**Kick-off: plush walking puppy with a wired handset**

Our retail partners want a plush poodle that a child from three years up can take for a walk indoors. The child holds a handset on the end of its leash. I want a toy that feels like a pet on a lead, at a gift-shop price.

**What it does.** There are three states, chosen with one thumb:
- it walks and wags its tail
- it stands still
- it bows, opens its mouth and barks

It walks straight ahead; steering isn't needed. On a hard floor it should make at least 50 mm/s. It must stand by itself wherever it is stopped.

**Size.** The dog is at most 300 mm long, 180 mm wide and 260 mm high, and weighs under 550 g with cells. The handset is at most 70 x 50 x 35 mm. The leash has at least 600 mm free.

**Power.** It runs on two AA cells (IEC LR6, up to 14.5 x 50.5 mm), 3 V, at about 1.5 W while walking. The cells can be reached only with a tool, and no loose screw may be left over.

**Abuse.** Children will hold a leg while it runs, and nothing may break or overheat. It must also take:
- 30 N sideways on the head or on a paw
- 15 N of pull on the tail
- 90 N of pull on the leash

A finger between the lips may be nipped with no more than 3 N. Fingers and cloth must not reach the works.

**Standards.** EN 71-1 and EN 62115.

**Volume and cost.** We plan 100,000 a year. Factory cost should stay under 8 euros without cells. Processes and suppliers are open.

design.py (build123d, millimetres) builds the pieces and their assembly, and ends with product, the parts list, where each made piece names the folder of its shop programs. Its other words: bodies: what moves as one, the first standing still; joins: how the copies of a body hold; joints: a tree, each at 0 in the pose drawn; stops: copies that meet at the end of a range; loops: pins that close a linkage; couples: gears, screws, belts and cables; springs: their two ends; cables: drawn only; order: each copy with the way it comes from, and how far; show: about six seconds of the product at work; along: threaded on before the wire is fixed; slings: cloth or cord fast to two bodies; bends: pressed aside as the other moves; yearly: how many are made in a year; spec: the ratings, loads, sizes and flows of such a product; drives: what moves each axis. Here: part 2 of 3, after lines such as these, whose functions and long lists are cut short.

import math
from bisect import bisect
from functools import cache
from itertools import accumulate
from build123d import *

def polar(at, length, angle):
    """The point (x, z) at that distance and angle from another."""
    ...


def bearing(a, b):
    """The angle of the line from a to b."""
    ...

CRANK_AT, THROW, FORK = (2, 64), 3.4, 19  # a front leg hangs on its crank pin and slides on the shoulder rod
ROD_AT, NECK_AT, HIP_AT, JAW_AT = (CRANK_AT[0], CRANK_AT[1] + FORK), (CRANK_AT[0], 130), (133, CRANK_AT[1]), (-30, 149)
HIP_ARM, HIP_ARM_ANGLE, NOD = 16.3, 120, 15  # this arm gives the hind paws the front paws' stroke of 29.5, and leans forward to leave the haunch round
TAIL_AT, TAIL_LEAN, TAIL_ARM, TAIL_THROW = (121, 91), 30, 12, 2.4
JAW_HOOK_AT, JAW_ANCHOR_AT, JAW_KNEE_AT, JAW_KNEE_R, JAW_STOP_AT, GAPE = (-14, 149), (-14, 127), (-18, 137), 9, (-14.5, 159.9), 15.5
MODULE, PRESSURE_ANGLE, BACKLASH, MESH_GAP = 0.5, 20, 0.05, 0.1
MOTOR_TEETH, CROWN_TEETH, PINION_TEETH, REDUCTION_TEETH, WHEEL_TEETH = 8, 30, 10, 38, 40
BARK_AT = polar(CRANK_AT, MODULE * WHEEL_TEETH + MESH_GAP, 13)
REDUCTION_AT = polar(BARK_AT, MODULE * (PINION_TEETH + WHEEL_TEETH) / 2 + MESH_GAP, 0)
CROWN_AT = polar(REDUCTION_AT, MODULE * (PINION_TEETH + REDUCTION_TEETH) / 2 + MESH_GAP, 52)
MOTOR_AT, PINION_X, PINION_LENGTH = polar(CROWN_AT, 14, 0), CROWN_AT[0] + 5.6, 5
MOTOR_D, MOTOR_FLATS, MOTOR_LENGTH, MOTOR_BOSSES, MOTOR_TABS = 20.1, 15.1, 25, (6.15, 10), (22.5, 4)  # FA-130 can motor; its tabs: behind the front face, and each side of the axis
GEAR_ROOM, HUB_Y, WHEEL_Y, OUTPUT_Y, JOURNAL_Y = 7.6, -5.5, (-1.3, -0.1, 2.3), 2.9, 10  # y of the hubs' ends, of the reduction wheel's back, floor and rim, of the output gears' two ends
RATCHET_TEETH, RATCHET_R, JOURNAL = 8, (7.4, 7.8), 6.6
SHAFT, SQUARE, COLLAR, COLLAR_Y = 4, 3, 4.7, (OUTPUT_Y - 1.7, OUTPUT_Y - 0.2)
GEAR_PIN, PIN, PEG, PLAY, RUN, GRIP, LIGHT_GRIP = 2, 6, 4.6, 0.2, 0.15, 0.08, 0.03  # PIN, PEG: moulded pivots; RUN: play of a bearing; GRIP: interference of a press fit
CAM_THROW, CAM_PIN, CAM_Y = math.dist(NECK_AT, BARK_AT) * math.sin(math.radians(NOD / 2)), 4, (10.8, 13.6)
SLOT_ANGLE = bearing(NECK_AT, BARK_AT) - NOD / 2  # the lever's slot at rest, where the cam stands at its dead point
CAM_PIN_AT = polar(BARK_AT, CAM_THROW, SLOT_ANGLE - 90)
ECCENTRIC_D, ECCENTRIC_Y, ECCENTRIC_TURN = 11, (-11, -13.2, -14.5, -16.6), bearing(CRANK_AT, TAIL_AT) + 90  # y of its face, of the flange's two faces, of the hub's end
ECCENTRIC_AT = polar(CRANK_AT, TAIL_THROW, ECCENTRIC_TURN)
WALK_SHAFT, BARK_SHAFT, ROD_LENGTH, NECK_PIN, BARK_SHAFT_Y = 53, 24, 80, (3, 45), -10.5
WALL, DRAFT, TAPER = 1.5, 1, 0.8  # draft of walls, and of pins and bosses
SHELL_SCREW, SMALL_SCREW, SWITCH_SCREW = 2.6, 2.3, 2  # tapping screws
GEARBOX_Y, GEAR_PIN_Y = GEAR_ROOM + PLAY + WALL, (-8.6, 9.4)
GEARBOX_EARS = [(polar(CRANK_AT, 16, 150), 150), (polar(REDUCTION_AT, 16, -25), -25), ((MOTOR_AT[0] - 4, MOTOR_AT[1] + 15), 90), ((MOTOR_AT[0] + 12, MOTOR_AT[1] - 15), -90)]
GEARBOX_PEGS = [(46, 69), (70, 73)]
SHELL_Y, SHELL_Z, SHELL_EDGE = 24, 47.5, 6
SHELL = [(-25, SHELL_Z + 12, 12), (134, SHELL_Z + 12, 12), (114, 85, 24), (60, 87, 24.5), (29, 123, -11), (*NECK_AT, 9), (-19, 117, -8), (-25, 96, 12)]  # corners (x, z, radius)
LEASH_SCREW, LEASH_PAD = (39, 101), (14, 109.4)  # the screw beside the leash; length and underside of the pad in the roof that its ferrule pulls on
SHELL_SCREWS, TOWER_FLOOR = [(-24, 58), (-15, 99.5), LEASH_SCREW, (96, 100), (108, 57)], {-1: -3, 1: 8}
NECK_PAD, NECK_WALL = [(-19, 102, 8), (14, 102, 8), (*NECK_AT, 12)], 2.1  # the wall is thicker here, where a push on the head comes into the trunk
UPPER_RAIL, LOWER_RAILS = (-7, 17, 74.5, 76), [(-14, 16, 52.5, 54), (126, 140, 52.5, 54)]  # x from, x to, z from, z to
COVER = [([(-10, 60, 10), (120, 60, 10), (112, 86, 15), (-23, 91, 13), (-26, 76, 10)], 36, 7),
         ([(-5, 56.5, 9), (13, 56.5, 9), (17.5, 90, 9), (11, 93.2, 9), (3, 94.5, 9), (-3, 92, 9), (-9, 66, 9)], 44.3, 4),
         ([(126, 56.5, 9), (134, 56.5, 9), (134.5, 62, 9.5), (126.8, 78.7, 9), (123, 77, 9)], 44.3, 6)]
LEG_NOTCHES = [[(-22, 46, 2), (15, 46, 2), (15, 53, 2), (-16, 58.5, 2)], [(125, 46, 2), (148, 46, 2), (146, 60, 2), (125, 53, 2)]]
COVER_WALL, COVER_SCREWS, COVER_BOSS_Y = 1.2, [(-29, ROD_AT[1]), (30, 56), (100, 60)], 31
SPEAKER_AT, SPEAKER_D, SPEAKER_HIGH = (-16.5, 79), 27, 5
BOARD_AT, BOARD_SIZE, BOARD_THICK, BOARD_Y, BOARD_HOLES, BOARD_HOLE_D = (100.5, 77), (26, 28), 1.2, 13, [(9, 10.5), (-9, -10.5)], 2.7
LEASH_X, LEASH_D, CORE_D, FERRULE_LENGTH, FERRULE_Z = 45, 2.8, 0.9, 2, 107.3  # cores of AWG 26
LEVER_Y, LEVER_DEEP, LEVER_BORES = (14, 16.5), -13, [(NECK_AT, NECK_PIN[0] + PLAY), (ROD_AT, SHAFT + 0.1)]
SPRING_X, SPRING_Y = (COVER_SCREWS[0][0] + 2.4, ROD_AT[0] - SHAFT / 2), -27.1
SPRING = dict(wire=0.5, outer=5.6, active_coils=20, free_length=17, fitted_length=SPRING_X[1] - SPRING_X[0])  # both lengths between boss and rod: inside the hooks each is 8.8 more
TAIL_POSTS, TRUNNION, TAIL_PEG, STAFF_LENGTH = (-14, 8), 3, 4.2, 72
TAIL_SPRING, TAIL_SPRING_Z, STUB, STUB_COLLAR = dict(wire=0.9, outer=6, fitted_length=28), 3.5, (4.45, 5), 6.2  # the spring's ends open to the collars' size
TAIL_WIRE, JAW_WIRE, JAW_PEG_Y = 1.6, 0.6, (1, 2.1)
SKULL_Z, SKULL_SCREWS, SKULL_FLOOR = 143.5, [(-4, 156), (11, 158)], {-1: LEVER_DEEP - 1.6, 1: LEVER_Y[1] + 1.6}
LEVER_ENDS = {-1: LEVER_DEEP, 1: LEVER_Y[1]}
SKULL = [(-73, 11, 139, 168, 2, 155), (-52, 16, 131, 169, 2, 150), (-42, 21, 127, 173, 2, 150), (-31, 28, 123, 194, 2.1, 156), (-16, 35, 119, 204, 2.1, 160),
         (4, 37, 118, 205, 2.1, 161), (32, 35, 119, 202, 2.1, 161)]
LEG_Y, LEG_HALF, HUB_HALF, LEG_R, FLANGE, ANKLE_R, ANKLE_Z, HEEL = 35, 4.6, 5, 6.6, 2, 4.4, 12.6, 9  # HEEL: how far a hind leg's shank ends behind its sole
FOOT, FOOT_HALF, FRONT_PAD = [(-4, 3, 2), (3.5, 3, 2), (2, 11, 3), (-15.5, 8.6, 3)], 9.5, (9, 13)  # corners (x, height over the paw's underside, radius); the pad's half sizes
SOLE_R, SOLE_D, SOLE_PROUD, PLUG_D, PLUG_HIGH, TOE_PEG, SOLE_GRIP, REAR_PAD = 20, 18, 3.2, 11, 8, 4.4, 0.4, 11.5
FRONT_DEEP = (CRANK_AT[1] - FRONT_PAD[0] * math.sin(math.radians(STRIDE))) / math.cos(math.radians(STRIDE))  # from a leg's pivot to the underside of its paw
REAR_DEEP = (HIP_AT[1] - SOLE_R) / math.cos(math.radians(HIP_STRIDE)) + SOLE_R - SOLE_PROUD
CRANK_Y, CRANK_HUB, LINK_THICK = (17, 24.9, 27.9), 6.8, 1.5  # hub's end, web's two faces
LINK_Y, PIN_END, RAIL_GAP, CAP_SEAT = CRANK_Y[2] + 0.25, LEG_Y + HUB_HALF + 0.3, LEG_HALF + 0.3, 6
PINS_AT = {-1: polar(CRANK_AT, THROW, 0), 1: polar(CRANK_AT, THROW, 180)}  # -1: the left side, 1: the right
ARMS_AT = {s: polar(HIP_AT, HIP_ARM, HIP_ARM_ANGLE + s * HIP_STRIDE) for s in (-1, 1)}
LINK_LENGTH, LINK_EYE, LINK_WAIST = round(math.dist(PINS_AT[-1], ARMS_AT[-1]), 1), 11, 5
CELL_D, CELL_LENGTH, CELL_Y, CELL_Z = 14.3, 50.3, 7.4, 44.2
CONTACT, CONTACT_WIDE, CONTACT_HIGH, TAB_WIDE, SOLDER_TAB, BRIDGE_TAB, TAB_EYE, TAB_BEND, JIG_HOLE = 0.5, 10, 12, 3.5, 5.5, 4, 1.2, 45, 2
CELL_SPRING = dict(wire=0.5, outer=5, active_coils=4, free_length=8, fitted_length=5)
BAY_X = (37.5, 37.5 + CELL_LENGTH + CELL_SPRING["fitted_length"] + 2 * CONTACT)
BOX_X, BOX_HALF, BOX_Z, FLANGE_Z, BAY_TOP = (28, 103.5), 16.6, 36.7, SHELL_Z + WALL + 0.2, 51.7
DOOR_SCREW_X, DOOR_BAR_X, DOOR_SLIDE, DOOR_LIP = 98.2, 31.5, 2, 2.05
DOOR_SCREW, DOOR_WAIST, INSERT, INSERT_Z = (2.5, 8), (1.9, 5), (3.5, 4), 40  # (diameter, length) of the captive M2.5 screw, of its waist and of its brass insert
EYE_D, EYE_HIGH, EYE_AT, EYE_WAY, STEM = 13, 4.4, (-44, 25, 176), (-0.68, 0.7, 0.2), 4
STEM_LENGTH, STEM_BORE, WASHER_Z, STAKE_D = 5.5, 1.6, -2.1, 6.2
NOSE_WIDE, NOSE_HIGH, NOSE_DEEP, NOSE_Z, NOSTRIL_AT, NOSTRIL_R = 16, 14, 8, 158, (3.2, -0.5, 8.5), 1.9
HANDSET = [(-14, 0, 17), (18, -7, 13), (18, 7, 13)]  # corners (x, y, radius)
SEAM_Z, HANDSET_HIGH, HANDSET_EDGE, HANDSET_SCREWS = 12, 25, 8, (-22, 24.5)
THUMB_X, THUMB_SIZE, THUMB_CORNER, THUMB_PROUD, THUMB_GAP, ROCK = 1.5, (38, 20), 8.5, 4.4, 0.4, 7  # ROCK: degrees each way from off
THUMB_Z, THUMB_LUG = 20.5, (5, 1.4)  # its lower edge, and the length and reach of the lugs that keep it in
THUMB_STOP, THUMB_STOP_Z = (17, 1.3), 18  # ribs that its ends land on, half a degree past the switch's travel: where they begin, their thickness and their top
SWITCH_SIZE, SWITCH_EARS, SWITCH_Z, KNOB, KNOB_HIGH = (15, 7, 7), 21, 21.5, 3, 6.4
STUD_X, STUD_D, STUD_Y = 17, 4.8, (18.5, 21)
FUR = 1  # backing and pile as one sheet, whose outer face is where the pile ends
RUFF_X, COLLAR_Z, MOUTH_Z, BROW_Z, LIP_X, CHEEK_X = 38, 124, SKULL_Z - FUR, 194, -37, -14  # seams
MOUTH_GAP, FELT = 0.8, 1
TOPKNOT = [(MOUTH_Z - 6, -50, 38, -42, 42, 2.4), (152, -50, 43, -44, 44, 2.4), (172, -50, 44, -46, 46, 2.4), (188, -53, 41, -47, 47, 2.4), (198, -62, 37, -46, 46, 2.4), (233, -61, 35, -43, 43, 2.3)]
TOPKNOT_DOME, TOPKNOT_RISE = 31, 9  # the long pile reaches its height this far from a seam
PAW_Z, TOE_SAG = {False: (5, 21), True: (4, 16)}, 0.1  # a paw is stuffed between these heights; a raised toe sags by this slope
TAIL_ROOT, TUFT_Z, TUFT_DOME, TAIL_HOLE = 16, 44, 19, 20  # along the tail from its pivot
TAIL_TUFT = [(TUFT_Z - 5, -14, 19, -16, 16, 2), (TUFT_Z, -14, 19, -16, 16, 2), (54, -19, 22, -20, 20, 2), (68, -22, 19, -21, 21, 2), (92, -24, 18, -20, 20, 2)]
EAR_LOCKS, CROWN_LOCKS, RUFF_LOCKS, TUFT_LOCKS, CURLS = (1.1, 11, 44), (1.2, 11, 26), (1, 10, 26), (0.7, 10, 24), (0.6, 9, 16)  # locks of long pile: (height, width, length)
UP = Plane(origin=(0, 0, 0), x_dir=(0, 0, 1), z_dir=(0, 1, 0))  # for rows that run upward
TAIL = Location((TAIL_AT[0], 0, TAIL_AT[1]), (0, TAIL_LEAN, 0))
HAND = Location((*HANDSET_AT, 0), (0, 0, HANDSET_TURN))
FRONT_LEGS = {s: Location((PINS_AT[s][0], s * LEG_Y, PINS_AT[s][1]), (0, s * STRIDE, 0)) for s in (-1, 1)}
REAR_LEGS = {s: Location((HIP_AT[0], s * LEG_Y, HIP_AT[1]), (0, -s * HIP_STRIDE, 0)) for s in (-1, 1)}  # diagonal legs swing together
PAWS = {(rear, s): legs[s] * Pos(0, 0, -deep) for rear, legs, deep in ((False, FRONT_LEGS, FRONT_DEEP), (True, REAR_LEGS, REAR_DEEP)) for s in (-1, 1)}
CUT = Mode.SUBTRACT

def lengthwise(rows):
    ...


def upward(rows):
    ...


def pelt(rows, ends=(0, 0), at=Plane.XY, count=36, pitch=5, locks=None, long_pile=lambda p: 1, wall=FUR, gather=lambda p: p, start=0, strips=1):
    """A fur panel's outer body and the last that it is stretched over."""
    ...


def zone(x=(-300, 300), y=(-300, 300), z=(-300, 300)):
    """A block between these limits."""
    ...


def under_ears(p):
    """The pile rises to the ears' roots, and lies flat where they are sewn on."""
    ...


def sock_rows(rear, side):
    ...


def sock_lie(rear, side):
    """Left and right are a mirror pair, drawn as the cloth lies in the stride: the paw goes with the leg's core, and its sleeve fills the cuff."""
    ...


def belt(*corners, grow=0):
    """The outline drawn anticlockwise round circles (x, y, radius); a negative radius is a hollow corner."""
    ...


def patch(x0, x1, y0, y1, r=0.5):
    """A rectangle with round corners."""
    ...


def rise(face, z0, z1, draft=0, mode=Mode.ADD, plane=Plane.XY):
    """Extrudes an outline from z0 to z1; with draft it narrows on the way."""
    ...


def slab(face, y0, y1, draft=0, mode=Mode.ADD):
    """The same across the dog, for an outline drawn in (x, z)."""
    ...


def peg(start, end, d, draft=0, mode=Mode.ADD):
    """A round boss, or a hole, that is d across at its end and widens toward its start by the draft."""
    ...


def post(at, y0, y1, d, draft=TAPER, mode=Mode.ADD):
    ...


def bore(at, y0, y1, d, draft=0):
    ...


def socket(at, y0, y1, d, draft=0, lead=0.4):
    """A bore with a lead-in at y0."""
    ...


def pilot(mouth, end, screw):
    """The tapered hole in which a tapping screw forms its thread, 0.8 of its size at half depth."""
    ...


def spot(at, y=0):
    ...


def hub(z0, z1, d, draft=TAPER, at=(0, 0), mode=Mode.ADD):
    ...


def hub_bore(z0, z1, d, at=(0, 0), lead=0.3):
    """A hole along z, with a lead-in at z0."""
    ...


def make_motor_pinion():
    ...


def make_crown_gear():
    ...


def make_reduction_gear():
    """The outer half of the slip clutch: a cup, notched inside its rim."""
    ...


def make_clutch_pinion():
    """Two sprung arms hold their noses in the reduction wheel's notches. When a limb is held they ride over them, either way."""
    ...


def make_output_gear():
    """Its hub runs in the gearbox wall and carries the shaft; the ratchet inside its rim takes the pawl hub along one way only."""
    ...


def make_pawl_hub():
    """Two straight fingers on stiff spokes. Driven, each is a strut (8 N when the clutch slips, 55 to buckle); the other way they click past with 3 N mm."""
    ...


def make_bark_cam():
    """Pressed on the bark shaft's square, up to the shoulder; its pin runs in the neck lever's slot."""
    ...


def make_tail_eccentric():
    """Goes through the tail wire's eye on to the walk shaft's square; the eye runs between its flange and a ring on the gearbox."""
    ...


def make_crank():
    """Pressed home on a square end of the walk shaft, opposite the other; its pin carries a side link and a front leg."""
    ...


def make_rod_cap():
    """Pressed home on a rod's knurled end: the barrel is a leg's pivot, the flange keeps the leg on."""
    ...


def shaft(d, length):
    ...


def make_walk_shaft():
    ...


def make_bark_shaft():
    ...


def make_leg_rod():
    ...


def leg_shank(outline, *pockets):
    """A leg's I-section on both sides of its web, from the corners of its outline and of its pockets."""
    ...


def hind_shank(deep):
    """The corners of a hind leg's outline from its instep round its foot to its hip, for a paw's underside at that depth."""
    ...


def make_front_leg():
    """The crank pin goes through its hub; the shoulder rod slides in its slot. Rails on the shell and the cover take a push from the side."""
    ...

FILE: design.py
def rear_leg(side):
    """Swings on the hip rod; the side link pulls at the arm above. The shank slopes back to the heel, and the sole plugs on the barbed peg in the fork ahead of it."""
    arm, fork, crotch = polar((0, 0), HIP_ARM, HIP_ARM_ANGLE), PLUG_D / 2 + PLAY, PLUG_HIGH - REAR_DEEP
    with BuildPart() as leg:
        leg_shank([*hind_shank(REAR_DEEP), (*arm, 4.4)], [*((x, z, r - FLANGE) for x, z, r in hind_shank(REAR_DEEP)[:3]), (0.8, -10, 4.7)], [(-5.5, 7.6, 2.7), (-6.1, 0, 1)])
        for s in (-1, 1):
            slab(patch(-fork - 2.4, fork + 2.4, FUR - REAR_DEEP, crotch + 1.8, 1), 0, s * LEG_HALF, DRAFT)
            slab(patch(-fork, fork, -REAR_DEEP - 1, crotch), s * LEG_HALF, 0, DRAFT, CUT)
        hub(crotch + 1, crotch - 5, TOE_PEG, 0)
        hub(crotch - 5, crotch - 7, TOE_PEG - 2 * SOLE_GRIP, 18)
        post((0, 0), side * LEG_HALF, side * HUB_HALF, 9.4, 0)
        post((0, 0), -side * LEG_HALF, side * (SHELL_Y + 1.3 - LEG_Y), 8.8)
        post(arm, -side * LEG_HALF, -side * HUB_HALF, 8.2, 0)
        post(arm, -side * HUB_HALF, side * (CRANK_Y[2] - LEG_Y), PIN, 0)
        socket((0, 0), side * HUB_HALF, -side * (HUB_HALF + 0.3), PIN + RUN, TAPER)
        socket((0, 0), side * (SHELL_Y + 1.3 - LEG_Y), 0, SHAFT + 0.3)
        pilot(spot(arm, side * (CRANK_Y[2] - LEG_Y)), spot(arm, side * (LEG_HALF - 1.2)), SMALL_SCREW)
    return leg.part


def make_left_rear_leg():
    return rear_leg(-1)


def make_right_rear_leg():
    return rear_leg(1)


def make_sole():
    """Plugs through a hind sock from below, so that its flange holds the paw on; only its crowned face meets the floor."""
    rim = SOLE_R - math.sqrt(SOLE_R ** 2 - (SOLE_D / 2) ** 2) - SOLE_PROUD
    with BuildPart() as sole:
        with BuildSketch(Plane.XZ):
            with BuildLine():
                RadiusArc((0, -SOLE_PROUD), (SOLE_D / 2, rim), -SOLE_R)
                Polyline((SOLE_D / 2, rim), (SOLE_D / 2, 0), (PLUG_D / 2, 0), (PLUG_D / 2 - 0.6, PLUG_HIGH), (0, PLUG_HIGH), (0, -SOLE_PROUD))
            make_face()
        revolve()
        hub_bore(PLUG_HIGH, 0.5, TOE_PEG - SOLE_GRIP)
    return sole.part


def make_side_link():
    """It buckles at 191 N; the slip clutch lets 22 N into it at mid stroke."""
    with BuildPart() as link:
        with BuildSketch() as plan:
            with Locations((0, 0), (LINK_LENGTH, 0)):
                Circle(LINK_EYE / 2)
            Rectangle(LINK_LENGTH, LINK_WAIST, align=(Align.MIN, Align.CENTER))
            fillet([v for v in plan.vertices() if abs(abs(v.Y) - LINK_WAIST / 2) < 0.01], 4)
            with Locations((0, 0), (LINK_LENGTH, 0)):
                Circle((PIN + 0.3) / 2, mode=CUT)
        extrude(amount=LINK_THICK)
    return link.part


def make_neck_lever():
    """Rocked by the bark cam: it carries the skull above its pivot and the shoulder rod below, each on a box section."""
    reach = math.dist(NECK_AT, BARK_AT)
    slot = [polar(NECK_AT, reach + s * (CAM_THROW + 0.4), SLOT_ANGLE) for s in (-1, 1)]
    x, waist, ((x0, z0), (x1, z1)) = NECK_AT[0], 105, SKULL_SCREWS
    mast = belt((*NECK_AT, 4.3), (x1, z1, 3), (x0, z0, 3))
    with BuildPart() as lever:
        slab(belt((*ROD_AT, 4.2), (x + 8, waist, 2.4), (*NECK_AT, 4.2), (x - 7, waist, 2.4)), LEVER_Y[0], LEVER_DEEP, 0.6)
        for tip, z in (((x, NECK_AT[1] - 6.5, 2.4), waist + 3), ((x, ROD_AT[1] + 6.4, 2.2), waist - 3)):
            wings = [(x - 5.2, z, 2.2), (x + 6.2, z, 2.2)]
            slab(belt(tip, *(wings if z > waist else wings[::-1])), LEVER_DEEP, LEVER_Y[0], 0.6, CUT)
        slab(belt((*ROD_AT, 4.4), (*slot[1], 4.8), (*slot[0], 6), (x + 8, waist, 2.6), (*NECK_AT, 4.4), (x - 7, waist, 2.6)), *LEVER_Y)
        for outline in (mast, belt((x0, z0 + 1, 1.7), (*JAW_STOP_AT, 1.7))):  # the second stops the jaw's tail, if the mouth is prised open
            slab(outline, *LEVER_Y)
            slab(outline, LEVER_Y[0], LEVER_DEEP, 0.6)
        slab(belt((x, NECK_AT[1] + 6, 2.1), (x1 - 2, z1 - 5.5, 1.5), ((x0 + x1) / 2, z0, 2.2), (x0 + 1.8, z0 - 6.5, 1.5)), LEVER_DEEP, LEVER_Y[0], 0.6, CUT)
        slab(belt(*((*p, (CAM_PIN + PLAY) / 2) for p in slot)), *LEVER_Y, mode=CUT)
        for at, d in LEVER_BORES:
            for y in LEVER_ENDS.values():
                socket(at, y, 0, d)
        for at in SKULL_SCREWS:
            for y in LEVER_ENDS.values():
                pilot(spot(at, y), spot(at, sum(LEVER_ENDS.values()) / 2), SMALL_SCREW)
    return lever.part


def jaw_peg(at):
    """Takes an eye of the jaw wire, under a flanged screw."""
    post(at, *JAW_PEG_Y, PEG, 0)
    pilot(spot(at, JAW_PEG_Y[1]), spot(at, -5.6), SMALL_SCREW)


def make_jaw():
    """A web with the tongue's bed on it; the wire lifts its tail as the head bows."""
    bed = MOUTH_Z - MOUTH_GAP - FELT
    with BuildPart() as jaw:
        slab(belt((-60, bed - 2.6, 2), (-37, bed - 3, 4), (*JAW_AT, 3), (-36, bed + 2, -1.5)), -2, 2)
        slab(belt((*JAW_AT, 4), (*JAW_HOOK_AT, 4.4)), -JAW_PEG_Y[0], JAW_PEG_Y[0])
        post(JAW_HOOK_AT, -JAW_PEG_Y[0], -5.6, 2 * SMALL_SCREW)
        jaw_peg(JAW_HOOK_AT)
        for s in (-1, 1):
            slab(patch(-62, LIP_X - 1, bed - 2, bed, 0.6), 0, s * 9, 0.5)
            post(JAW_AT, s, s * 6, 5.2)
        socket(JAW_AT, -6, 6, GEAR_PIN + PLAY)
    return jaw.part


def stub(root, way):
    """A collar, and the pointed stub on which an end of the tail spring grips."""
    d, length = STUB
    hub(root - way * 1.2, root, STUB_COLLAR, 0)
    hub(root, root + way * (length - 1), d, 0)
    hub(root + way * (length - 1), root + way * length, d - 1, math.degrees(math.atan(0.5)))


def make_tail_rocker():
    """Rocks on its trunnions, about x; the tail wire's eye lies on the peg of its side arm, under a flanged screw."""
    shoulder, end = TAIL_PEG / 2 - TAIL_ARM, -TAIL_PEG / 2 - TAIL_ARM
    with BuildPart() as rocker:
        for x, s in zip(TAIL_POSTS, (-1, 1)):
            peg((0, 0, 0), (x - s * 3.3, 0, 0), 3.8)
            peg((x - s * 4.5, 0, 0), (x - s * 3.3, 0, 0), 5.4)
            peg((x - s * 3.3, 0, 0), (x + s * 2, 0, 0), TRUNNION)
        post((0, 0), 0, shoulder, 6)
        post((0, 0), 0, 2, 6.2)
        post((0, 0), shoulder, end, PEG, 0.6)
        stub(TAIL_SPRING_Z, 1)
        bore((0, 0), 4, -4.4, 3, TAPER)
        pilot((0, end, 0), (0, -5.6, 0), SMALL_SCREW)
    return rocker.part


def make_tail_staff():
    """A blunt paddle in the tuft. It stands on the tail spring, which folds over under 1 N, so that a hand on the tail can't load the drive."""
    root = TAIL_SPRING_Z + TAIL_SPRING["fitted_length"]
    with BuildPart() as staff:
        for s in (-1, 1):
            rise(belt((0, root + 3, 2.8), (0, STAFF_LENGTH - 5, 5)), 0, s * 1.4, DRAFT, plane=Plane.YZ)
        stub(root, -1)
    return staff.part


def eyed_path(d, *turns):
    """A wire's way round circles (x, y, radius; negative for clockwise), with an eye closed round the first and the last."""
    outs = [bearing(a, b) - math.degrees(math.acos((a[2] - b[2]) / math.dist(a[:2], b[:2]))) for a, b in zip(turns, turns[1:])]
    eyes = [math.copysign(360 - math.degrees(math.acos(1 - (d + 0.15) / abs(r))), r) for _, _, r in (turns[0], turns[-1])]
    sweeps = [eyes[0], *((b - a) % 360 - 360 * (turn[2] < 0) for a, b, turn in zip(outs, outs[1:], turns[1:])), eyes[1]]
    with BuildLine() as path:
        for turn, start, angle in zip(turns, [outs[0] - eyes[0], *outs], sweeps):
            ThreePointArc(*(polar(turn, turn[2], start + angle * f) for f in (0, 0.5, 1)))
        for a, b, out in zip(turns, turns[1:], outs):
            Line(polar(a, a[2], out), polar(b, b[2], out))
    return path.wire()


def tail_wire_path():
    """An eye round the eccentric, and a looser one in which the rocker's peg can tilt."""
    return Plane.XZ.offset(TAIL_ARM) * eyed_path(TAIL_WIRE, (*ECCENTRIC_AT, -(ECCENTRIC_D + TAIL_WIRE) / 2 - RUN), (*TAIL_AT, (PEG + TAIL_WIRE) / 2 + PLAY))


def jaw_wire_path():
    """Spring wire with a bow between its eyes: a finger in the mouth stretches it, and is nipped with 1 N."""
    eye = (PEG + JAW_WIRE) / 2 + RUN
    return Plane.XZ.offset(-sum(JAW_PEG_Y) / 2) * eyed_path(JAW_WIRE, (*JAW_ANCHOR_AT, -eye), (*JAW_KNEE_AT, -JAW_KNEE_R), (*JAW_HOOK_AT, -eye))


def bent_wire(path, d):
    with BuildPart() as wire:
        with BuildSketch(Plane(origin=path @ 0, z_dir=path % 0)):
            Circle(d / 2)
        sweep(path=path)
    return wire.part


def make_tail_wire():
    return bent_wire(tail_wire_path(), TAIL_WIRE)


def make_jaw_wire():
    return bent_wire(jaw_wire_path(), JAW_WIRE)


def coil(wire, outer, fitted_length, **_):
    with BuildPart() as spring:
        hub(0, fitted_length, outer, 0)
        hub(0, fitted_length, outer - 2 * wire, 0, mode=CUT)
    return spring.part


def make_return_spring():
    """Hooked round the shoulder rod and a boss outside the left shell, with 2.3 N at rest and 5.1 bowed: it draws lever and cam back when the dog walks."""
    return coil(**SPRING)


def make_cell_spring():
    return coil(**CELL_SPRING)


def make_tail_spring():
    """Bought, and drawn as it sits: its end coils are twisted on to the stubs, which are larger than its bore and spread them."""
    with BuildPart() as spring:
        add(coil(**TAIL_SPRING))
        for end, way in ((0, 1), (TAIL_SPRING["fitted_length"], -1)):
            hub(end, end + way * STUB[1], STUB_COLLAR, 0)
            hub(end, end + way * STUB[1], STUB_COLLAR - 2 * TAIL_SPRING["wire"], 0, mode=CUT)
    return spring.part


# ---------------------------------------------------------------- Housings, each half from the seam at y = 0
def gearbox_outline(grow=0):
    """The room round the gears and the motor."""
    wheel, (x, z), r = MODULE * (WHEEL_TEETH / 2 + 1) + 0.8, MOTOR_AT, MOTOR_D / 2 + 0.3
    return belt((*CRANK_AT, wheel), (*REDUCTION_AT, wheel), (x - 7, z - r - 3, -3), (x + MOTOR_LENGTH - 0.3, z - r + 0.6, 0.6), (x + MOTOR_LENGTH - 0.3, z + r - 0.6, 0.6),
                (*CROWN_AT, r), (*polar(BARK_AT, wheel + 5, 68), -4), (*BARK_AT, wheel), grow=grow)


def gearbox_body(side):
    with BuildPart() as body:
        slab(gearbox_outline(WALL), 0, side * GEARBOX_Y, DRAFT)
    return body.part


def gearbox_half(side):
    inside, outside = side * (GEARBOX_Y - WALL), side * GEARBOX_Y
    x, z = MOTOR_AT
    with BuildPart() as half:
        add(gearbox_body(side))
        for at, angle in GEARBOX_EARS:
            slab(belt((*at, 2.8), (*polar(at, -4, angle), 2.8)), 0, side * 2.5)
            if side > 0:
                post(at, 2.5, 7, 5)
        slab(gearbox_outline(), 0, inside, DRAFT, CUT)
        slab(patch(x - 1.6, x - 0.1, z - 10.6, z + 10.6, 0.3), inside, 0, 0.5)  # the motor's front wall
        for dx in (5, 16):
            slab(patch(x + dx - 1, x + dx + 1, z - 5, z + 5), inside, side * (MOTOR_FLATS / 2 + 0.05))  # pads on the motor's flats
        peg((x - 2, 0, z), (x, 0, z), MOTOR_BOSSES[0] + 0.05, mode=CUT)
        peg((x + MOTOR_LENGTH - 1, 0, z), (x + MOTOR_LENGTH + 3, 0, z), MOTOR_BOSSES[1] + 0.05, mode=CUT)
        for at in (REDUCTION_AT, CROWN_AT):
            post(at, outside, side * 10.4, 4.6, 0)
            if side > 0:
                socket(at, inside, GEAR_PIN_Y[1] + 0.1, GEAR_PIN + 0.05, lead=0.3)
            else:
                post(at, inside, HUB_Y - PLAY, 4.4, 0)
                socket(at, HUB_Y - PLAY, GEAR_PIN_Y[0], GEAR_PIN, lead=0.3)
        if side > 0:
            slab(patch(x + MOTOR_TABS[0] - 2.8, x + MOTOR_TABS[0] + 2, z - 6.5, z + 6.5, 1), inside, outside, mode=CUT)  # window for the motor's tabs and leads
            for at in (CRANK_AT, BARK_AT):
                post(at, outside, JOURNAL_Y - 0.1, JOURNAL + 2.6, 0)
                socket(at, inside, JOURNAL_Y, JOURNAL + RUN, lead=0.3)
        else:
            post(CRANK_AT, outside, ECCENTRIC_Y[0] + 0.4, ECCENTRIC_D + 3.4, 0)  # the ring that keeps the tail wire's eye on its eccentric
            bore(CRANK_AT, ECCENTRIC_Y[0], outside, ECCENTRIC_D + 0.6)
            for at, end in ((CRANK_AT, ECCENTRIC_Y[0] + 0.4), (BARK_AT, BARK_SHAFT_Y)):
                post(at, outside, end, SHAFT + 3.2, 0)
                socket(at, inside, end, SHAFT + RUN)
        for at in GEARBOX_PEGS:
            post(at, outside, side * (GEARBOX_Y + 3), 3.6, 0)
        for at, _ in GEARBOX_EARS:
            if side > 0:
                pilot(spot(at), spot(at, 7), SMALL_SCREW)
            else:
                bore(at, 0, -2.5, SMALL_SCREW + PLAY)
    return half.part


def make_left_gearbox():
    return gearbox_half(-1)


def make_right_gearbox():
    return gearbox_half(1)


def tub(corners, z0, z1, edge, inset=0, draft=DRAFT, plane=Plane.XY):
    """A half shell's body from its seam at z0, with a round edge at z1; inset: the room behind a wall of that thickness."""
    way = math.copysign(1, z1 - z0)
    with BuildPart() as body:
        rise(belt(*corners, grow=-inset), z0, z1 - way * inset, draft, plane=plane)
        fillet(body.faces().sort_by(Axis((0, 0, 0), plane.z_dir * way))[-1].edges(), edge - inset)
    return body.part


def trunk_body(side, inset=0):
    return tub(SHELL, 0, -side * SHELL_Y, SHELL_EDGE, inset, 0.6, Plane.XZ)


def screw_tower(at, side):
    """Half of a screwed pillar, cored from outside: the left takes the head, the right the thread, and they nest by a spigot."""
    outside, floor, screw = side * SHELL_Y, TOWER_FLOOR[side], SHELL_SCREW
    post(at, outside - side, floor - side * WALL, 2 * screw + 2.6)
    post(at, floor, -1 if side > 0 else 0, 2 * screw + (0.1 if side > 0 else 2.6), TAPER * (side > 0))
    bore(at, outside + side, floor, 2 * screw, TAPER)
    if side > 0:
        pilot(spot(at, -1), spot(at, floor), screw)
    else:
        bore(at, floor, 0, screw + PLAY)
        socket(at, 0, -1, 2 * screw + 0.3, lead=0.3)


def tail_post(x):
    return (p := (TAIL * Pos(x, 0, 0)).position).X, p.Z


def board_hole(u, v):
    return BOARD_AT[0] + u, BOARD_AT[1] + v


def trunk_room(side):
    (x, z), (length, underside) = LEASH_SCREW, LEASH_PAD
    with BuildPart() as room:
        add(trunk_body(side, WALL))
        slab(belt(*NECK_PAD), side * SHELL_Y, side * (SHELL_Y - NECK_WALL), DRAFT, CUT)
        slab(patch(x - WALL / 2, x + WALL / 2, z, NECK_AT[1], 0.3), side * SHELL_Y, 0, 0.6, CUT)  # a web ties the roof to this pillar, so that a pull on the leash can't open the seam
        slab(patch(x, x + length, underside, NECK_AT[1]), side * SHELL_Y, 0, 0.6, CUT)
    return room.part


def trunk_half(side):
    inside, outside = side * (SHELL_Y - WALL), side * SHELL_Y
    with BuildPart() as half:
        add(trunk_body(side))
        if side < 0:
            slab(belt((*JAW_ANCHOR_AT, 2.9), (JAW_ANCHOR_AT[0] + 8, JAW_ANCHOR_AT[1] - 2, 1.4)), 0, -6.6, DRAFT)
            post(JAW_ANCHOR_AT, 0, JAW_PEG_Y[0], 5.6, 0)
            jaw_peg(JAW_ANCHOR_AT)
        add(trunk_room(side), mode=CUT)
        for at in SHELL_SCREWS:
            screw_tower(at, side)
        for at in GEARBOX_PEGS:
            post(at, inside, side * GEARBOX_Y, 6.2)
            socket(at, side * GEARBOX_Y, inside, 3.4, TAPER)
        post(CRANK_AT, outside, side * (CRANK_Y[1] - 0.3), CRANK_HUB + 3.6, 0)
        post(CRANK_AT, inside, side * 20, CRANK_HUB + 3.4, 0)
        socket(CRANK_AT, side * (CRANK_Y[1] - 0.3), side * 20, CRANK_HUB + 0.4)
        post(HIP_AT, inside, side * 18, SHAFT + 3.4)
        post(HIP_AT, outside, side * (SHELL_Y + 1), SHAFT + 4.4, 0)
        for y in (18, SHELL_Y + 1):
            socket(HIP_AT, side * y, side * 21, SHAFT + 0.1)
        for rail in (UPPER_RAIL, *LOWER_RAILS):
            slab(patch(*rail, 0.4), side * (SHELL_Y - 1.2), side * (LEG_Y - RAIL_GAP), 0.6)  # the legs bear on these, pushed from the side
        for at in COVER_SCREWS:
            post(at, side * (SHELL_Y - 1), side * COVER_BOSS_Y, 2 * SMALL_SCREW)
            pilot(spot(at, side * COVER_BOSS_Y), spot(at, side * (SHELL_Y - 0.4)), SMALL_SCREW)
        slab(patch(NECK_AT[0] - 12, NECK_AT[0] + 12, NECK_AT[1] + 3.1, NECK_AT[1] + 12), 0, LEVER_ENDS[side] + side * 0.5, DRAFT, CUT)  # the neck lever's way out
        post(NECK_AT, inside, LEVER_ENDS[side] + side * PLAY, 5.6)
        socket(NECK_AT, LEVER_ENDS[side] + side * PLAY, side * (NECK_PIN[1] / 2 + 0.1), NECK_PIN[0] + 0.05)
        slab(belt(*((*polar(NECK_AT, math.dist(NECK_AT, ROD_AT), a), SHAFT / 2 + 0.8) for a in (-90.5, NOD - 89.5))), inside, outside, mode=CUT)  # the shoulder rod's way
        for x in TAIL_POSTS:
            post(tail_post(x), side * (SHELL_Y - 1), 0, 6.2)
            bore(tail_post(x), side * (SHELL_Y + 1), side * 2.6, 3.4, TAPER)
        peg(*((TAIL * Pos(x + s * 2.2, 0, 0)).position for x, s in zip(TAIL_POSTS, (-1, 1))), TRUNNION + PLAY, mode=CUT)
        add(TAIL * Solid.extrude_taper(Plane.XZ * patch(-4.5, 4.5, 8, 24), (0, side * 11, 0), 2), mode=CUT)  # the tail's slot
        peg((LEASH_X, 0, 108), (LEASH_X, 0, 116), LEASH_D + 0.1, mode=CUT)
        slab(patch(BOX_X[0] - 0.6, BOX_X[1] + 0.6, SHELL_Z - 3, SHELL_Z + 3), 0, side * (BOX_HALF + 0.35), DRAFT, CUT)
        for x in (BOX_X[0] + 19, BOX_X[1] - 10):
            slab(patch(x - 0.75, x + 0.75, SHELL_Z + 2 * WALL + 0.35, SHELL_Z + 9, 0.3), side * (SHELL_Y - 1), side * (BOX_HALF + 0.6), 0.6)  # ribs over the battery box's flange
        if side > 0:
            post(SPEAKER_AT, inside, inside - 2.5, SPEAKER_D + 3, 0)
            socket(SPEAKER_AT, inside - 2.5, inside, SPEAKER_D + 0.3, lead=0.6)
            for at in (SPEAKER_AT, *(polar(SPEAKER_AT, 7, a) for a in range(0, 360, 60))):
                bore(at, inside, outside, 3)
            for at in BOARD_HOLES:
                post(board_hole(*at), inside, BOARD_Y, 5)
                pilot(spot(board_hole(*at), BOARD_Y), spot(board_hole(*at), inside), SMALL_SCREW)
    return half.part


def make_left_shell():
    return trunk_half(-1)


def make_right_shell():
    return trunk_half(1)


def cover_body(side, inset=0):
    """Flank and pods, from the shell's side outward; inset: the room behind a wall of that thickness."""
    with BuildPart() as body:
        for corners, y, edge in COVER:
            add(tub(corners, -side * SHELL_Y, -side * y, edge, inset, DRAFT, Plane.XZ))
    return body.part


def cover(side):
    """Bears the coat, and keeps cloth and fingers out of crank, link and slot. The legs bear on its rail and on the edges of its notches."""
    (_, flank_y, _), (_, pod_y, _), _ = COVER
    with BuildPart() as flank:
        add(cover_body(side))
        add(cover_body(side, COVER_WALL), mode=CUT)
        slab(patch(*UPPER_RAIL, 0.4), side * (pod_y - COVER_WALL / 2), side * (LEG_Y + RAIL_GAP), 0.6)
        for at in COVER_SCREWS:
            post(at, side * flank_y, side * (COVER_BOSS_Y - 1), 7.2)
            bore(at, side * flank_y, side * (COVER_BOSS_Y + WALL), 4.7, TAPER)
            bore(at, side * COVER_BOSS_Y, side * (COVER_BOSS_Y + WALL), SMALL_SCREW + PLAY)
            socket(at, side * (COVER_BOSS_Y - 1), side * COVER_BOSS_Y, 2 * SMALL_SCREW + PLAY, lead=0.3)
        for notch in LEG_NOTCHES:
            slab(belt(*notch), side * SHELL_Y, side * (LEG_Y + RAIL_GAP), DRAFT, CUT)
        if side > 0:
            for dz in (-9, -3, 3):
                bore((SPEAKER_AT[0] - 4.5, SPEAKER_AT[1] + dz), flank_y - 3, flank_y + 1, 3)  # holes for the sound
    return flank.part


def make_left_cover():
    return cover(-1)


def make_right_cover():
    return cover(1)


@cache
def skull_pelt(wall=WALL):
    return pelt(lengthwise(SKULL), (7, 23), count=32, wall=wall)


def skull_zone(side):
    """One side of the skull, down to its open underside, which has draft."""
    with BuildPart() as block:
        slab(patch(-90, 60, SKULL_Z, 240), 0, side * 50, 0.5)
    return block.part


def skull_half(side):
    outer, room = skull_pelt()
    with BuildPart() as pillars:
        for at in SKULL_SCREWS:
            post(at, side * 45, LEVER_ENDS[side], 7.2)
        post(JAW_AT, side * 45, side * (6 + PLAY), 4.2)
        add(skull_pelt(WALL / 2)[1], mode=Mode.INTERSECT)
    with BuildPart() as half:
        add(outer)
        add(skull_zone(side), mode=Mode.INTERSECT)
        add(room, mode=CUT)
        add(pillars.part)
        for at in SKULL_SCREWS:
            bore(at, side * 45, SKULL_FLOOR[side], 4.7, TAPER)
            bore(at, SKULL_FLOOR[side], LEVER_ENDS[side], SMALL_SCREW + PLAY)
        socket(JAW_AT, side * (6 + PLAY), side * 12.1, GEAR_PIN, lead=0.3)
    return half.part


def make_left_skull():
    return skull_half(-1)


def make_right_skull():
    return skull_half(1)


def contact_places():
    """(x of the plate's middle, y of its tab) for the two cells at both ends."""
    return [(x, s * CELL_Y) for x in (BAY_X[0] + CONTACT / 2, BAY_X[1] - CONTACT / 2) for s in (-1, 1)]


def make_battery_box():
    """Hangs by its flange in the trunk's floor; the bay opens downward."""
    with BuildPart() as box:
        rise(patch(*BOX_X, -BOX_HALF, BOX_HALF, 3), FLANGE_Z, BOX_Z, 0.6)
        rise(patch(BOX_X[0] - 2, BOX_X[1] + 1, -BOX_HALF - 2, BOX_HALF + 2, 3), FLANGE_Z, FLANGE_Z + WALL)
        rise(patch(BAY_X[0] - WALL, BAY_X[1] + WALL, -BOX_HALF + 0.2, BOX_HALF - 0.2, 1.5), FLANGE_Z + WALL, BAY_TOP + WALL)
        rise(patch(BAY_X[0] - 0.14, BAY_X[1] + 0.14, -CELL_Y - 7.55, CELL_Y + 7.55), BOX_Z, BAY_TOP, 0.5, CUT)
        rise(patch(BOX_X[0] + WALL, BAY_X[0] - WALL, -BOX_HALF + WALL, BOX_HALF - WALL, 1.5), FLANGE_Z + WALL, BOX_Z + WALL, 0.6, CUT)
        for s in (-1, 1):
            rise(patch(BAY_X[1] + WALL, BOX_X[1] - WALL, *sorted((s * INSERT[0], s * (BOX_HALF - WALL))), 1.5), FLANGE_Z + WALL, BOX_Z + WALL, 0.6, CUT)
        rise(patch(DOOR_BAR_X, BAY_X[0] - WALL - 0.3, -5.5, 5.5), BOX_Z, BOX_Z + WALL, mode=CUT)  # slot for the door's hook
        hub(FLANGE_Z + WALL, INSERT_Z + INSERT[1], INSERT[0] + PLAY, TAPER, (DOOR_SCREW_X, 0), CUT)
        hub(INSERT_Z + INSERT[1], INSERT_Z, INSERT[0], 0, (DOOR_SCREW_X, 0), CUT)  # the insert goes in from above, down to a shoulder
        rise(belt((DOOR_SCREW_X, 0, 1.45), (DOOR_SCREW_X + DOOR_SLIDE, 0, 1.45)), BOX_Z, INSERT_Z, DRAFT, CUT)  # room for the undone screw as the door slides
        rise(patch(BAY_X[0] + 9, BAY_X[1] - 9, -0.6, 0.6, 0.3), BAY_TOP, BAY_TOP - 3)  # rib between the cells
        for x, y in contact_places():
            with Locations((x + math.copysign(0.05, sum(BAY_X) / 2 - x), y, BAY_TOP + WALL / 2)):
                Box(CONTACT + 0.1, TAB_WIDE + PLAY, WALL + 0.2, mode=CUT)  # slot for a contact's tab
    return box.part


def make_battery_door():
    """Hooks over the bar at the front and is held by one screw, so that a child can't open it. The screw's thread is driven once through an undersize hole, which then keeps it by its waist."""
    with BuildPart() as door:
        rise(patch(DOOR_BAR_X + 0.2, BOX_X[1] - 0.4, -BOX_HALF + 0.4, BOX_HALF - 0.4, 2.6), BOX_Z, BOX_Z - WALL)
        rise(patch(DOOR_BAR_X + 0.2, DOOR_BAR_X + 1.7, -5, 5, 0.3), BOX_Z, BOX_Z + 2 * WALL)
        rise(patch(DOOR_BAR_X - 1.5, DOOR_BAR_X + 1, -5, 5, 0.3), BOX_Z + WALL + PLAY, BOX_Z + 2 * WALL)
        hub_bore(BOX_Z - WALL, BOX_Z, DOOR_LIP, (DOOR_SCREW_X, 0))
    return door.part

def contact(tabs, reach, eye=0):
    """A plate whose tabs are pushed up through the roof of the bay; eye: a hole in them for a lead."""
    with BuildPart() as plate:
        with BuildSketch() as plan:
            RectangleRounded(CONTACT_WIDE + tabs[-1] - tabs[0], CONTACT_HIGH, 1, align=(Align.CENTER, Align.MAX))
            with Locations(*((y, 0) for y in tabs)):
                Rectangle(TAB_WIDE, reach, align=(Align.CENTER, Align.MIN))
            fillet(plan.vertices().group_by(Axis.Y)[-1], 1)
            with Locations(*((y, CELL_Z - BAY_TOP) for y in tabs)):
                Circle(JIG_HOLE / 2, mode=CUT)  # for the pin that centres a spring as it is soldered on
            if eye:
                with Locations(*((y, reach - 1.8) for y in tabs)):
                    Circle(eye / 2, mode=CUT)
        extrude(amount=CONTACT / 2, both=True)
    return plate.part


def tabs_bent(flat):
    """The tabs are bent over on the roof, so that the plate stays when the cells are out."""
    knee, allowance = Axis((0, WALL, CONTACT), (1, 0, 0)), CONTACT * math.radians(TAB_BEND)
    with BuildPart() as plate:
        add(flat & zone(y=(-99, WALL)))
        revolve(plate.faces().filter_by(Plane.XZ).group_by(Axis.Y)[-1], knee, TAB_BEND)
        add([tab.translate((0, -allowance, 0)).rotate(knee, TAB_BEND) for tab in (flat & zone(y=(WALL + allowance, 99))).solids()])
    return plate.part


def end_blank():
    return contact([0], SOLDER_TAB, TAB_EYE)


def bridge_blank():
    return contact([-CELL_Y, CELL_Y], BRIDGE_TAB)


def make_end_contact():
    return tabs_bent(end_blank())


def make_bridge_contact():
    return tabs_bent(bridge_blank())


def make_sound_board():
    with BuildPart() as board:
        with BuildSketch():
            Rectangle(*BOARD_SIZE)
            with Locations(*BOARD_HOLES):
                Circle(BOARD_HOLE_D / 2, mode=CUT)
        extrude(amount=BOARD_THICK)
    return board.part


# ---------------------------------------------------------------- Eyes and nose; their stems are locked inside the fur
def staked(moulding, hollow=0):
    """The stem's end is melted down into a head on its washer"""
    high = (moulding & zone(z=(-99, WASHER_Z))).volume / (math.pi / 4 * (STAKE_D ** 2 - hollow ** 2))
    with BuildPart() as piece:
        add(moulding & zone(z=(WASHER_Z, 99)))
        hub(WASHER_Z, WASHER_Z - high, STAKE_D, 0)
        if hollow:
            hub(WASHER_Z, WASHER_Z - high, hollow, 0, mode=CUT)
    return piece.part


def eye_moulding():
    with BuildPart() as eye:
        with BuildSketch(Plane.XZ):
            with BuildLine():
                TangentArc((0, EYE_HIGH), (EYE_D / 2, 0), tangent=(1, 0))
                Polyline((EYE_D / 2, 0), (0, 0), (0, EYE_HIGH))
            make_face()
        revolve()
        hub(0, -STEM_LENGTH, STEM - 0.15)
        hub(-STEM_LENGTH, 1.5, STEM_BORE, 0, mode=CUT)
    return eye.part


def nose_moulding():
    """A rounded triangle with two nostrils, broad at the top, hollowed round its stem."""
    def outline(f):
        return belt((0, -0.2 * NOSE_HIGH * f, 0.3 * NOSE_HIGH * f), *((s * (NOSE_WIDE / 2 - 0.38 * NOSE_HIGH) * f, 0.12 * NOSE_HIGH * f, 0.38 * NOSE_HIGH * f) for s in (1, -1)))
    with BuildPart() as nose:
        loft([Pos(0, 0, NOSE_DEEP * math.sin(a)) * outline(math.cos(a) ** 0.75 - 0.02 * a) for a in map(math.radians, (0, 15, 30, 45, 60, 72, 82))])
        with Locations(*((s * NOSTRIL_AT[0], *NOSTRIL_AT[1:]) for s in (-1, 1))):
            Sphere(NOSTRIL_R, rotation=(90, 0, 0), mode=CUT)
        rise(outline(0.72), 0, NOSE_DEEP - 3.4, 8, CUT)
        hub(NOSE_DEEP - 3.4, -STEM_LENGTH, STEM - 0.15)
    return nose.part


def make_eye():
    return staked(eye_moulding(), STEM_BORE)


def make_nose():
    return staked(nose_moulding())


# ---------------------------------------------------------------- Handset
def handset_body(top, inset=0):
    return tub(HANDSET, SEAM_Z, HANDSET_HIGH if top else 0, HANDSET_EDGE, inset, 3)


def handset_room(top, pillar_z, pillar_d):
    """A shell's inside, less its two screw pillars."""
    with BuildPart() as room:
        add(handset_body(top, WALL))
        for x in HANDSET_SCREWS:
            hub(HANDSET_HIGH if top else 0, pillar_z, pillar_d, TAPER, (x, 0), CUT)
    return room.part


def thumb_outline(grow=0, x=0):
    (length, width), r = THUMB_SIZE, THUMB_CORNER
    return patch(x - length / 2 - grow, x + length / 2 + grow, -width / 2 - grow, width / 2 + grow, r + grow)


def leash_notch():
    peg((-35, 0, SEAM_Z), (-28, 0, SEAM_Z), LEASH_D + 0.1, mode=CUT)


def make_handset_top():
    with BuildPart() as top:
        add(handset_body(True))
        add(handset_room(True, SEAM_Z + 3, 4.6), mode=CUT)
        for x in HANDSET_SCREWS:
            pilot((x, 0, SEAM_Z + 3), (x, 0, HANDSET_HIGH - 2.4), SMALL_SCREW)
        rise(thumb_outline(THUMB_GAP, THUMB_X), HANDSET_HIGH - WALL - 1, HANDSET_HIGH, mode=CUT)
        for s in (-1, 1):
            bore((STUD_X, SEAM_Z), s * (STUD_Y[0] - 2), s * STUD_Y[1], STUD_D + PLAY)
        leash_notch()
    return top.part


def make_handset_bottom():
    start, thick = THUMB_STOP
    with BuildPart() as bottom:
        add(handset_body(False))
        add(handset_room(False, SEAM_Z, 6.8), mode=CUT)
        for s, x in zip((-1, 1), HANDSET_SCREWS):
            hub(SEAM_Z, SEAM_Z + 3, 6.8, 0, (x, 0))
            rise(patch(*sorted((THUMB_X + s * start, x - s * 2.7)), -thick / 2, thick / 2, 0.3), WALL, THUMB_STOP_Z, 0.5)  # keeps a hard push off the switch's stem
            hub(-1, SEAM_Z + 1, 4.6, TAPER, (x, 0), CUT)
            hub(SEAM_Z, SEAM_Z + 3, 2.5, 0, (x, 0), CUT)
        for s in (-1, 1):
            ear = (THUMB_X + s * SWITCH_EARS / 2, 0)
            hub(WALL, SWITCH_Z - 0.5, 2 * SWITCH_SCREW, at=ear)
            pilot((*ear, SWITCH_Z - 0.5), (*ear, SWITCH_Z - 8), SWITCH_SCREW)
            post((STUD_X, SEAM_Z), s * STUD_Y[0], s * STUD_Y[1], STUD_D, 0)  # the studs that locate the top
        leash_notch()
    return bottom.part


def make_thumb_piece():
    """A smooth button that fills its opening. It is pressed on the switch's stem and rocks: down at the leash's end to walk, at the other to bark"""
    crest, (length, reach) = HANDSET_HIGH + THUMB_PROUD, THUMB_LUG
    with BuildPart() as thumb:
        for inset, mode in ((0, Mode.ADD), (WALL, CUT)):
            with BuildPart(mode=mode) as cap:
                rise(thumb_outline(-inset), THUMB_Z, crest - inset, DRAFT)
                fillet(cap.faces().sort_by(Axis.Z)[-1].edges(), THUMB_PROUD - inset)
        for s in (-1, 1):
            rise(patch(-length / 2, length / 2, *sorted(s * (THUMB_SIZE[1] / 2 + y) for y in (-1, reach))), THUMB_Z, THUMB_Z + WALL)
        rise(patch(*(s * (KNOB / 2 + 1) for s in (-1, 1, -1, 1))), crest - WALL, SWITCH_Z + 1.2, TAPER)
        rise(Face.make_rect(KNOB - GRIP, KNOB - GRIP), SWITCH_Z + 1.2, SWITCH_Z + KNOB_HIGH, mode=CUT)
        rise(Face.make_rect(KNOB + 0.5, KNOB + 0.5), SWITCH_Z + 1.2, SWITCH_Z + 1.5, 45, CUT)
    return thumb.part


# ---------------------------------------------------------------- Bought parts
def make_motor_can():
    """Its front face is at z = 0, with the flats across y; the tabs stand on the end cap, beside one flat."""
    with BuildPart() as can:
        hub(0, -MOTOR_LENGTH, MOTOR_D, 0)
        add(zone(y=(-MOTOR_FLATS / 2, MOTOR_FLATS / 2)), mode=Mode.INTERSECT)
        hub(0, 1.6, MOTOR_BOSSES[0], 0)
        hub(-MOTOR_LENGTH, -MOTOR_LENGTH - 2.3, MOTOR_BOSSES[1], 0)
        with Locations(*((s * MOTOR_TABS[1], MOTOR_FLATS / 2 + 1.5, -MOTOR_TABS[0]) for s in (-1, 1))):
            Box(2, 3, 0.4)
        hub(1.6, -MOTOR_LENGTH - 1, GEAR_PIN + 0.06, 0, mode=CUT)
    return can.part


def make_motor_shaft():
    with BuildPart() as spindle:
        hub(-MOTOR_LENGTH - 0.9, 9.5, GEAR_PIN, 0)
    return spindle.part


def make_cell():
    with BuildPart() as cell:
        hub(0, CELL_LENGTH - 1.2, CELL_D, 0)
        chamfer(cell.edges().filter_by(GeomType.CIRCLE), 0.4)
        hub(CELL_LENGTH - 1.2, CELL_LENGTH, 5.1, 0)
    return cell.part


def make_speaker():
    with BuildPart() as speaker:
        hub(0, 2, SPEAKER_D, 0)
        hub(2, 3, 18, 70)
        hub(3, SPEAKER_HIGH, 14, 0)
        hub(0, 1, 8, 83, mode=CUT)
    return speaker.part


def make_switch_body():
    """Two poles, on-off-on, six pins; its top is at z = 0, where the stem rocks."""
    length, width, high = SWITCH_SIZE
    with BuildPart() as switch:
        Box(length, width, high, align=(Align.CENTER, Align.CENTER, Align.MAX))
        rise(belt(*((s * SWITCH_EARS / 2, 0, 2.5) for s in (-1, 1))), 0, -0.5)
        for s in (-1, 1):
            hub(0, -0.5, 2.2, 0, (s * SWITCH_EARS / 2, 0), CUT)
        with Locations((0, 0, -high - 1.5)), GridLocations(4.5, 4, 3, 2):
            Box(1.4, 0.4, 3)
        slab(Face(Wire.make_polygon([(x * (KNOB / 2 / math.cos(math.radians(ROCK)) - z * math.tan(math.radians(ROCK))), z) for x, z in ((-1, 0), (-1, -3.4), (1, -3.4), (1, 0))])),
             -KNOB / 2 - 0.05, KNOB / 2 + 0.05, mode=CUT)
    return switch.part


def make_switch_knob():
    with BuildPart() as knob:
        add(zone((-KNOB / 2, KNOB / 2), (-KNOB / 2, KNOB / 2), (-2.95, KNOB_HIGH)))
    return knob.part


def washer(outer, inner, thick):
    with BuildPart() as disc:
        hub(0, thick, outer, 0)
        hub(0, thick, inner, 0, mode=CUT)
    return disc.part


def tapping_screw(d, length, flange=0):
    """Pan head with a cross recess; it bears at z = 0."""
    with BuildPart() as screw:
        hub(0, 0.83 * d, 1.9 * d, 0)
        fillet(screw.faces().sort_by(Axis.Z)[-1].edges(), 0.3 * d)
        if flange:
            hub(0, 0.6, flange, 0)
        hub(0, 0.8 * d - length, d, 0)
        hub(0.8 * d - length, -length, 0.2 * d, math.degrees(math.atan(0.5)))
        with Locations((0, 0, 0.83 * d)):
            Box(d, 0.22 * d, d, mode=CUT)
            Box(0.22 * d, d, d, mode=CUT)
    return screw.part


def make_door_insert():
    with BuildPart() as insert:
        hub(0, -INSERT[1], INSERT[0], 0)
        hub(0, -INSERT[1], DOOR_SCREW[0], 0, mode=CUT)
    return insert.part


def make_door_screw():
    """Pan head with a cross recess, waisted behind its thread; it bears at z = 0."""
    (d, length), (waist, plain) = DOOR_SCREW, DOOR_WAIST
    with BuildPart() as screw:
        hub(0, 0.8 * d, 2 * d, 0)
        fillet(screw.faces().sort_by(Axis.Z)[-1].edges(), 0.3 * d)
        hub(0, -plain, waist, 0)
        hub(-plain, -length, d, 0)
        with Locations((0, 0, 0.8 * d)):
            Box(d, 0.22 * d, d, mode=CUT)
            Box(0.22 * d, d, d, mode=CUT)
    return screw.part


def wadding(rows, dome, locks, start, core, **more):
    """A tuft of polyester fibre, as it lies between the fur and a core."""
    with BuildPart() as tuft:
        add(pelt(upward(rows), (0, dome), UP, count=28, pitch=5, wall=FUR + locks[0], **more)[1])
        add(zone(z=(start, 300)), mode=Mode.INTERSECT)
        add(core, mode=CUT)
    return tuft.part


def make_tail_wadding():
    return wadding(TAIL_TUFT, TUFT_DOME, TUFT_LOCKS, TUFT_Z + 6, make_tail_staff())


def paw_wadding(rear, side):
    """A strip of polyester fibre round a foot, as it lies in the paw."""
    with BuildPart() as tuft:
        add(pelt(sock_rows(rear, side), at=UP, count=40, pitch=2.5, wall=FUR + CURLS[0], gather=lambda p: Plane(PAWS[rear, side]).to_local_coords(sock_lie(rear, side)(p)))[1])
        add(zone(z=PAW_Z[rear]), mode=Mode.INTERSECT)
        if rear:
            slab(belt(*hind_shank(0)), -LEG_HALF, LEG_HALF, mode=CUT)
            slab(patch(-PLUG_D / 2 - 2.6, PLUG_D / 2 + 2.6, 0, PLUG_HIGH + 1.8), -PLUG_D / 2, PLUG_D / 2, mode=CUT)
        else:
            slab(belt((0, ANKLE_Z, ANKLE_R), (0, FRONT_DEEP, LEG_R)), -LEG_HALF, LEG_HALF, mode=CUT)
            slab(belt(*FOOT), -FOOT_HALF, FOOT_HALF, mode=CUT)
    return tuft.part


def make_left_front_wadding():
    return paw_wadding(False, -1)


def make_right_front_wadding():
    return paw_wadding(False, 1)


def make_left_rear_wadding():
    return paw_wadding(True, -1)


def make_right_rear_wadding():
    return paw_wadding(True, 1)


def make_topknot_wadding():
    return wadding(TOPKNOT, TOPKNOT_DOME, CROWN_LOCKS, BROW_Z + TOPKNOT_RISE, skull_pelt()[0], gather=under_ears)


# ---------------------------------------------------------------- Places
def axle(at, turn=0, y=0, side=1):
    """Lays a piece's z across the dog toward that side, and its x at the angle turn."""
    x, z = polar((0, 0), 1, turn)
    return Plane(origin=spot(at, y), x_dir=(x, 0, z), z_dir=(0, side, 0)).location


def meshed(turn, teeth, toward, other_teeth):
    """The turn of a gear that lies at the angle toward from one at turn, with its gap on that one's tooth."""
    return toward + 180 + 180 / other_teeth - (turn - toward) * teeth / other_teeth


WALK_TURN = bearing(CRANK_AT, BARK_AT)
BARK_TURN = meshed(WALK_TURN, WHEEL_TEETH, WALK_TURN, WHEEL_TEETH)
REDUCTION_TURN = meshed(BARK_TURN, WHEEL_TEETH, bearing(BARK_AT, REDUCTION_AT), PINION_TEETH)
CROWN_TURN = meshed(REDUCTION_TURN, REDUCTION_TEETH, bearing(REDUCTION_AT, CROWN_AT), PINION_TEETH)
PINION_TURN = math.radians(CROWN_TURN * CROWN_TEETH / MOTOR_TEETH + 180 / MOTOR_TEETH)
MOTOR = Plane(origin=spot(MOTOR_AT), x_dir=(0, 0, 1), z_dir=(-1, 0, 0)).location
PINION = Plane(origin=(PINION_X, 0, MOTOR_AT[1]), x_dir=(0, -math.cos(PINION_TURN), math.sin(PINION_TURN)), z_dir=(1, 0, 0)).location
BOARD, SWITCH = axle(BOARD_AT, 0, BOARD_Y, -1), HAND * Pos(THUMB_X, 0, SWITCH_Z)
ALONG_X, BACK_X, DOWN = Rot(0, 90, 0), Rot(0, 0, 180) * Rot(0, 90, 0), Rot(180, 0, 0)


def upright(x, y):
    """A contact plate, standing across the bay with its tabs up."""
    return Plane(origin=(x, y, BAY_TOP), x_dir=(0, 1, 0), z_dir=(1, 0, 0)).location


if __name__ == "__main__":
    output_gear, pawl_hub, crank, cap, rod, link = make_output_gear(), make_pawl_hub(), make_crank(), make_rod_cap(), make_leg_rod(), make_side_link()
    front_leg, sole, eye = make_front_leg(), make_sole(), make_eye()
    cell, cell_spring, end_contact, gear_pin = make_cell(), make_cell_spring(), make_end_contact(), shaft(GEAR_PIN, GEAR_PIN_Y[1] - GEAR_PIN_Y[0])
    lock_washer, ferrule = washer(9, STEM, 1), washer(5, LEASH_D, FERRULE_LENGTH)
    shell_screw, small_screw, skull_screw = tapping_screw(SHELL_SCREW, 10), tapping_screw(SMALL_SCREW, 8), tapping_screw(SMALL_SCREW, 10)
    switch_screw, flange_screw = tapping_screw(SWITCH_SCREW, 6), tapping_screw(SMALL_SCREW, 7, flange=8)
    bay = (BAY_X[0] + CONTACT, BAY_X[1] - CONTACT)
    assembly = Compound(children=[
        make_left_shell(),  # Left shell-1
        make_right_shell(),  # Right shell-1
        *[axle(at, 0, TOWER_FLOOR[-1], -1) * shell_screw for at in SHELL_SCREWS],  # Shell screw
        make_left_gearbox(),  # Left gearbox-1
        make_right_gearbox(),  # Right gearbox-1
        *[axle(at, 0, -2.5, -1) * small_screw for at, _ in GEARBOX_EARS],  # Small screw
        MOTOR * make_motor_can(),  # Motor can-1
        MOTOR * make_motor_shaft(),  # Motor shaft-1
        PINION * make_motor_pinion(),  # Motor pinion-1
        *[axle(at, 0, GEAR_PIN_Y[0]) * gear_pin for at in (CROWN_AT, REDUCTION_AT)],  # Gear pin
        axle(CROWN_AT, CROWN_TURN) * make_crown_gear(),  # Crown gear-1
        axle(REDUCTION_AT, REDUCTION_TURN) * make_reduction_gear(),  # Reduction gear-1
        axle(REDUCTION_AT, REDUCTION_TURN) * make_clutch_pinion(),  # Clutch pinion-1
        *[axle(at, turn) * output_gear for at, turn in ((CRANK_AT, WALK_TURN), (BARK_AT, BARK_TURN))],  # Output gear
        *[axle(at, turn) * pawl_hub for at, turn in ((CRANK_AT, WALK_TURN), (BARK_AT, BARK_TURN))],  # Pawl hub
        axle(CRANK_AT, 0, -WALK_SHAFT / 2) * make_walk_shaft(),  # Walk shaft-1
        axle(BARK_AT, bearing(BARK_AT, CAM_PIN_AT), BARK_SHAFT_Y) * make_bark_shaft(),  # Bark shaft-1
        axle(BARK_AT, bearing(BARK_AT, CAM_PIN_AT)) * make_bark_cam(),  # Bark cam-1
        axle(CRANK_AT, ECCENTRIC_TURN) * make_tail_eccentric(),  # Tail eccentric-1
        *[axle(CRANK_AT, bearing(CRANK_AT, PINS_AT[s]), 0, s) * crank for s in (-1, 1)],  # Crank
        *[axle(PINS_AT[s], bearing(PINS_AT[s], ARMS_AT[s]), s * LINK_Y, s) * link for s in (-1, 1)],  # Side link
        *[FRONT_LEGS[s] * front_leg for s in (-1, 1)],  # Front leg
        REAR_LEGS[-1] * make_left_rear_leg(),  # Left rear leg-1
        REAR_LEGS[1] * make_right_rear_leg(),  # Right rear leg-1
        *[axle(PINS_AT[s], 0, s * PIN_END, s) * flange_screw for s in (-1, 1)],  # Flange screw
        *[axle(ARMS_AT[s], 0, s * CRANK_Y[2], -s) * flange_screw for s in (-1, 1)],  # Flange screw
        *[axle(at, 0, -ROD_LENGTH / 2) * rod for at in (ROD_AT, HIP_AT)],  # Leg rod
        *[axle(at, 0, 0, s) * cap for at in (ROD_AT, HIP_AT) for s in (-1, 1)],  # Rod cap
        *[PAWS[True, s] * sole for s in (-1, 1)],  # Sole
        make_neck_lever(),  # Neck lever-1
        axle(NECK_AT, 0, -NECK_PIN[1] / 2) * shaft(*NECK_PIN),  # Neck pin-1
        Pos(SPRING_X[0], SPRING_Y, ROD_AT[1]) * ALONG_X * make_return_spring(),  # Return spring-1
        make_left_skull(),  # Left skull-1
        make_right_skull(),  # Right skull-1
        *[axle(at, 0, SKULL_FLOOR[s], s) * skull_screw for s in (-1, 1) for at in SKULL_SCREWS],  # Skull screw
        make_jaw(),  # Jaw-1
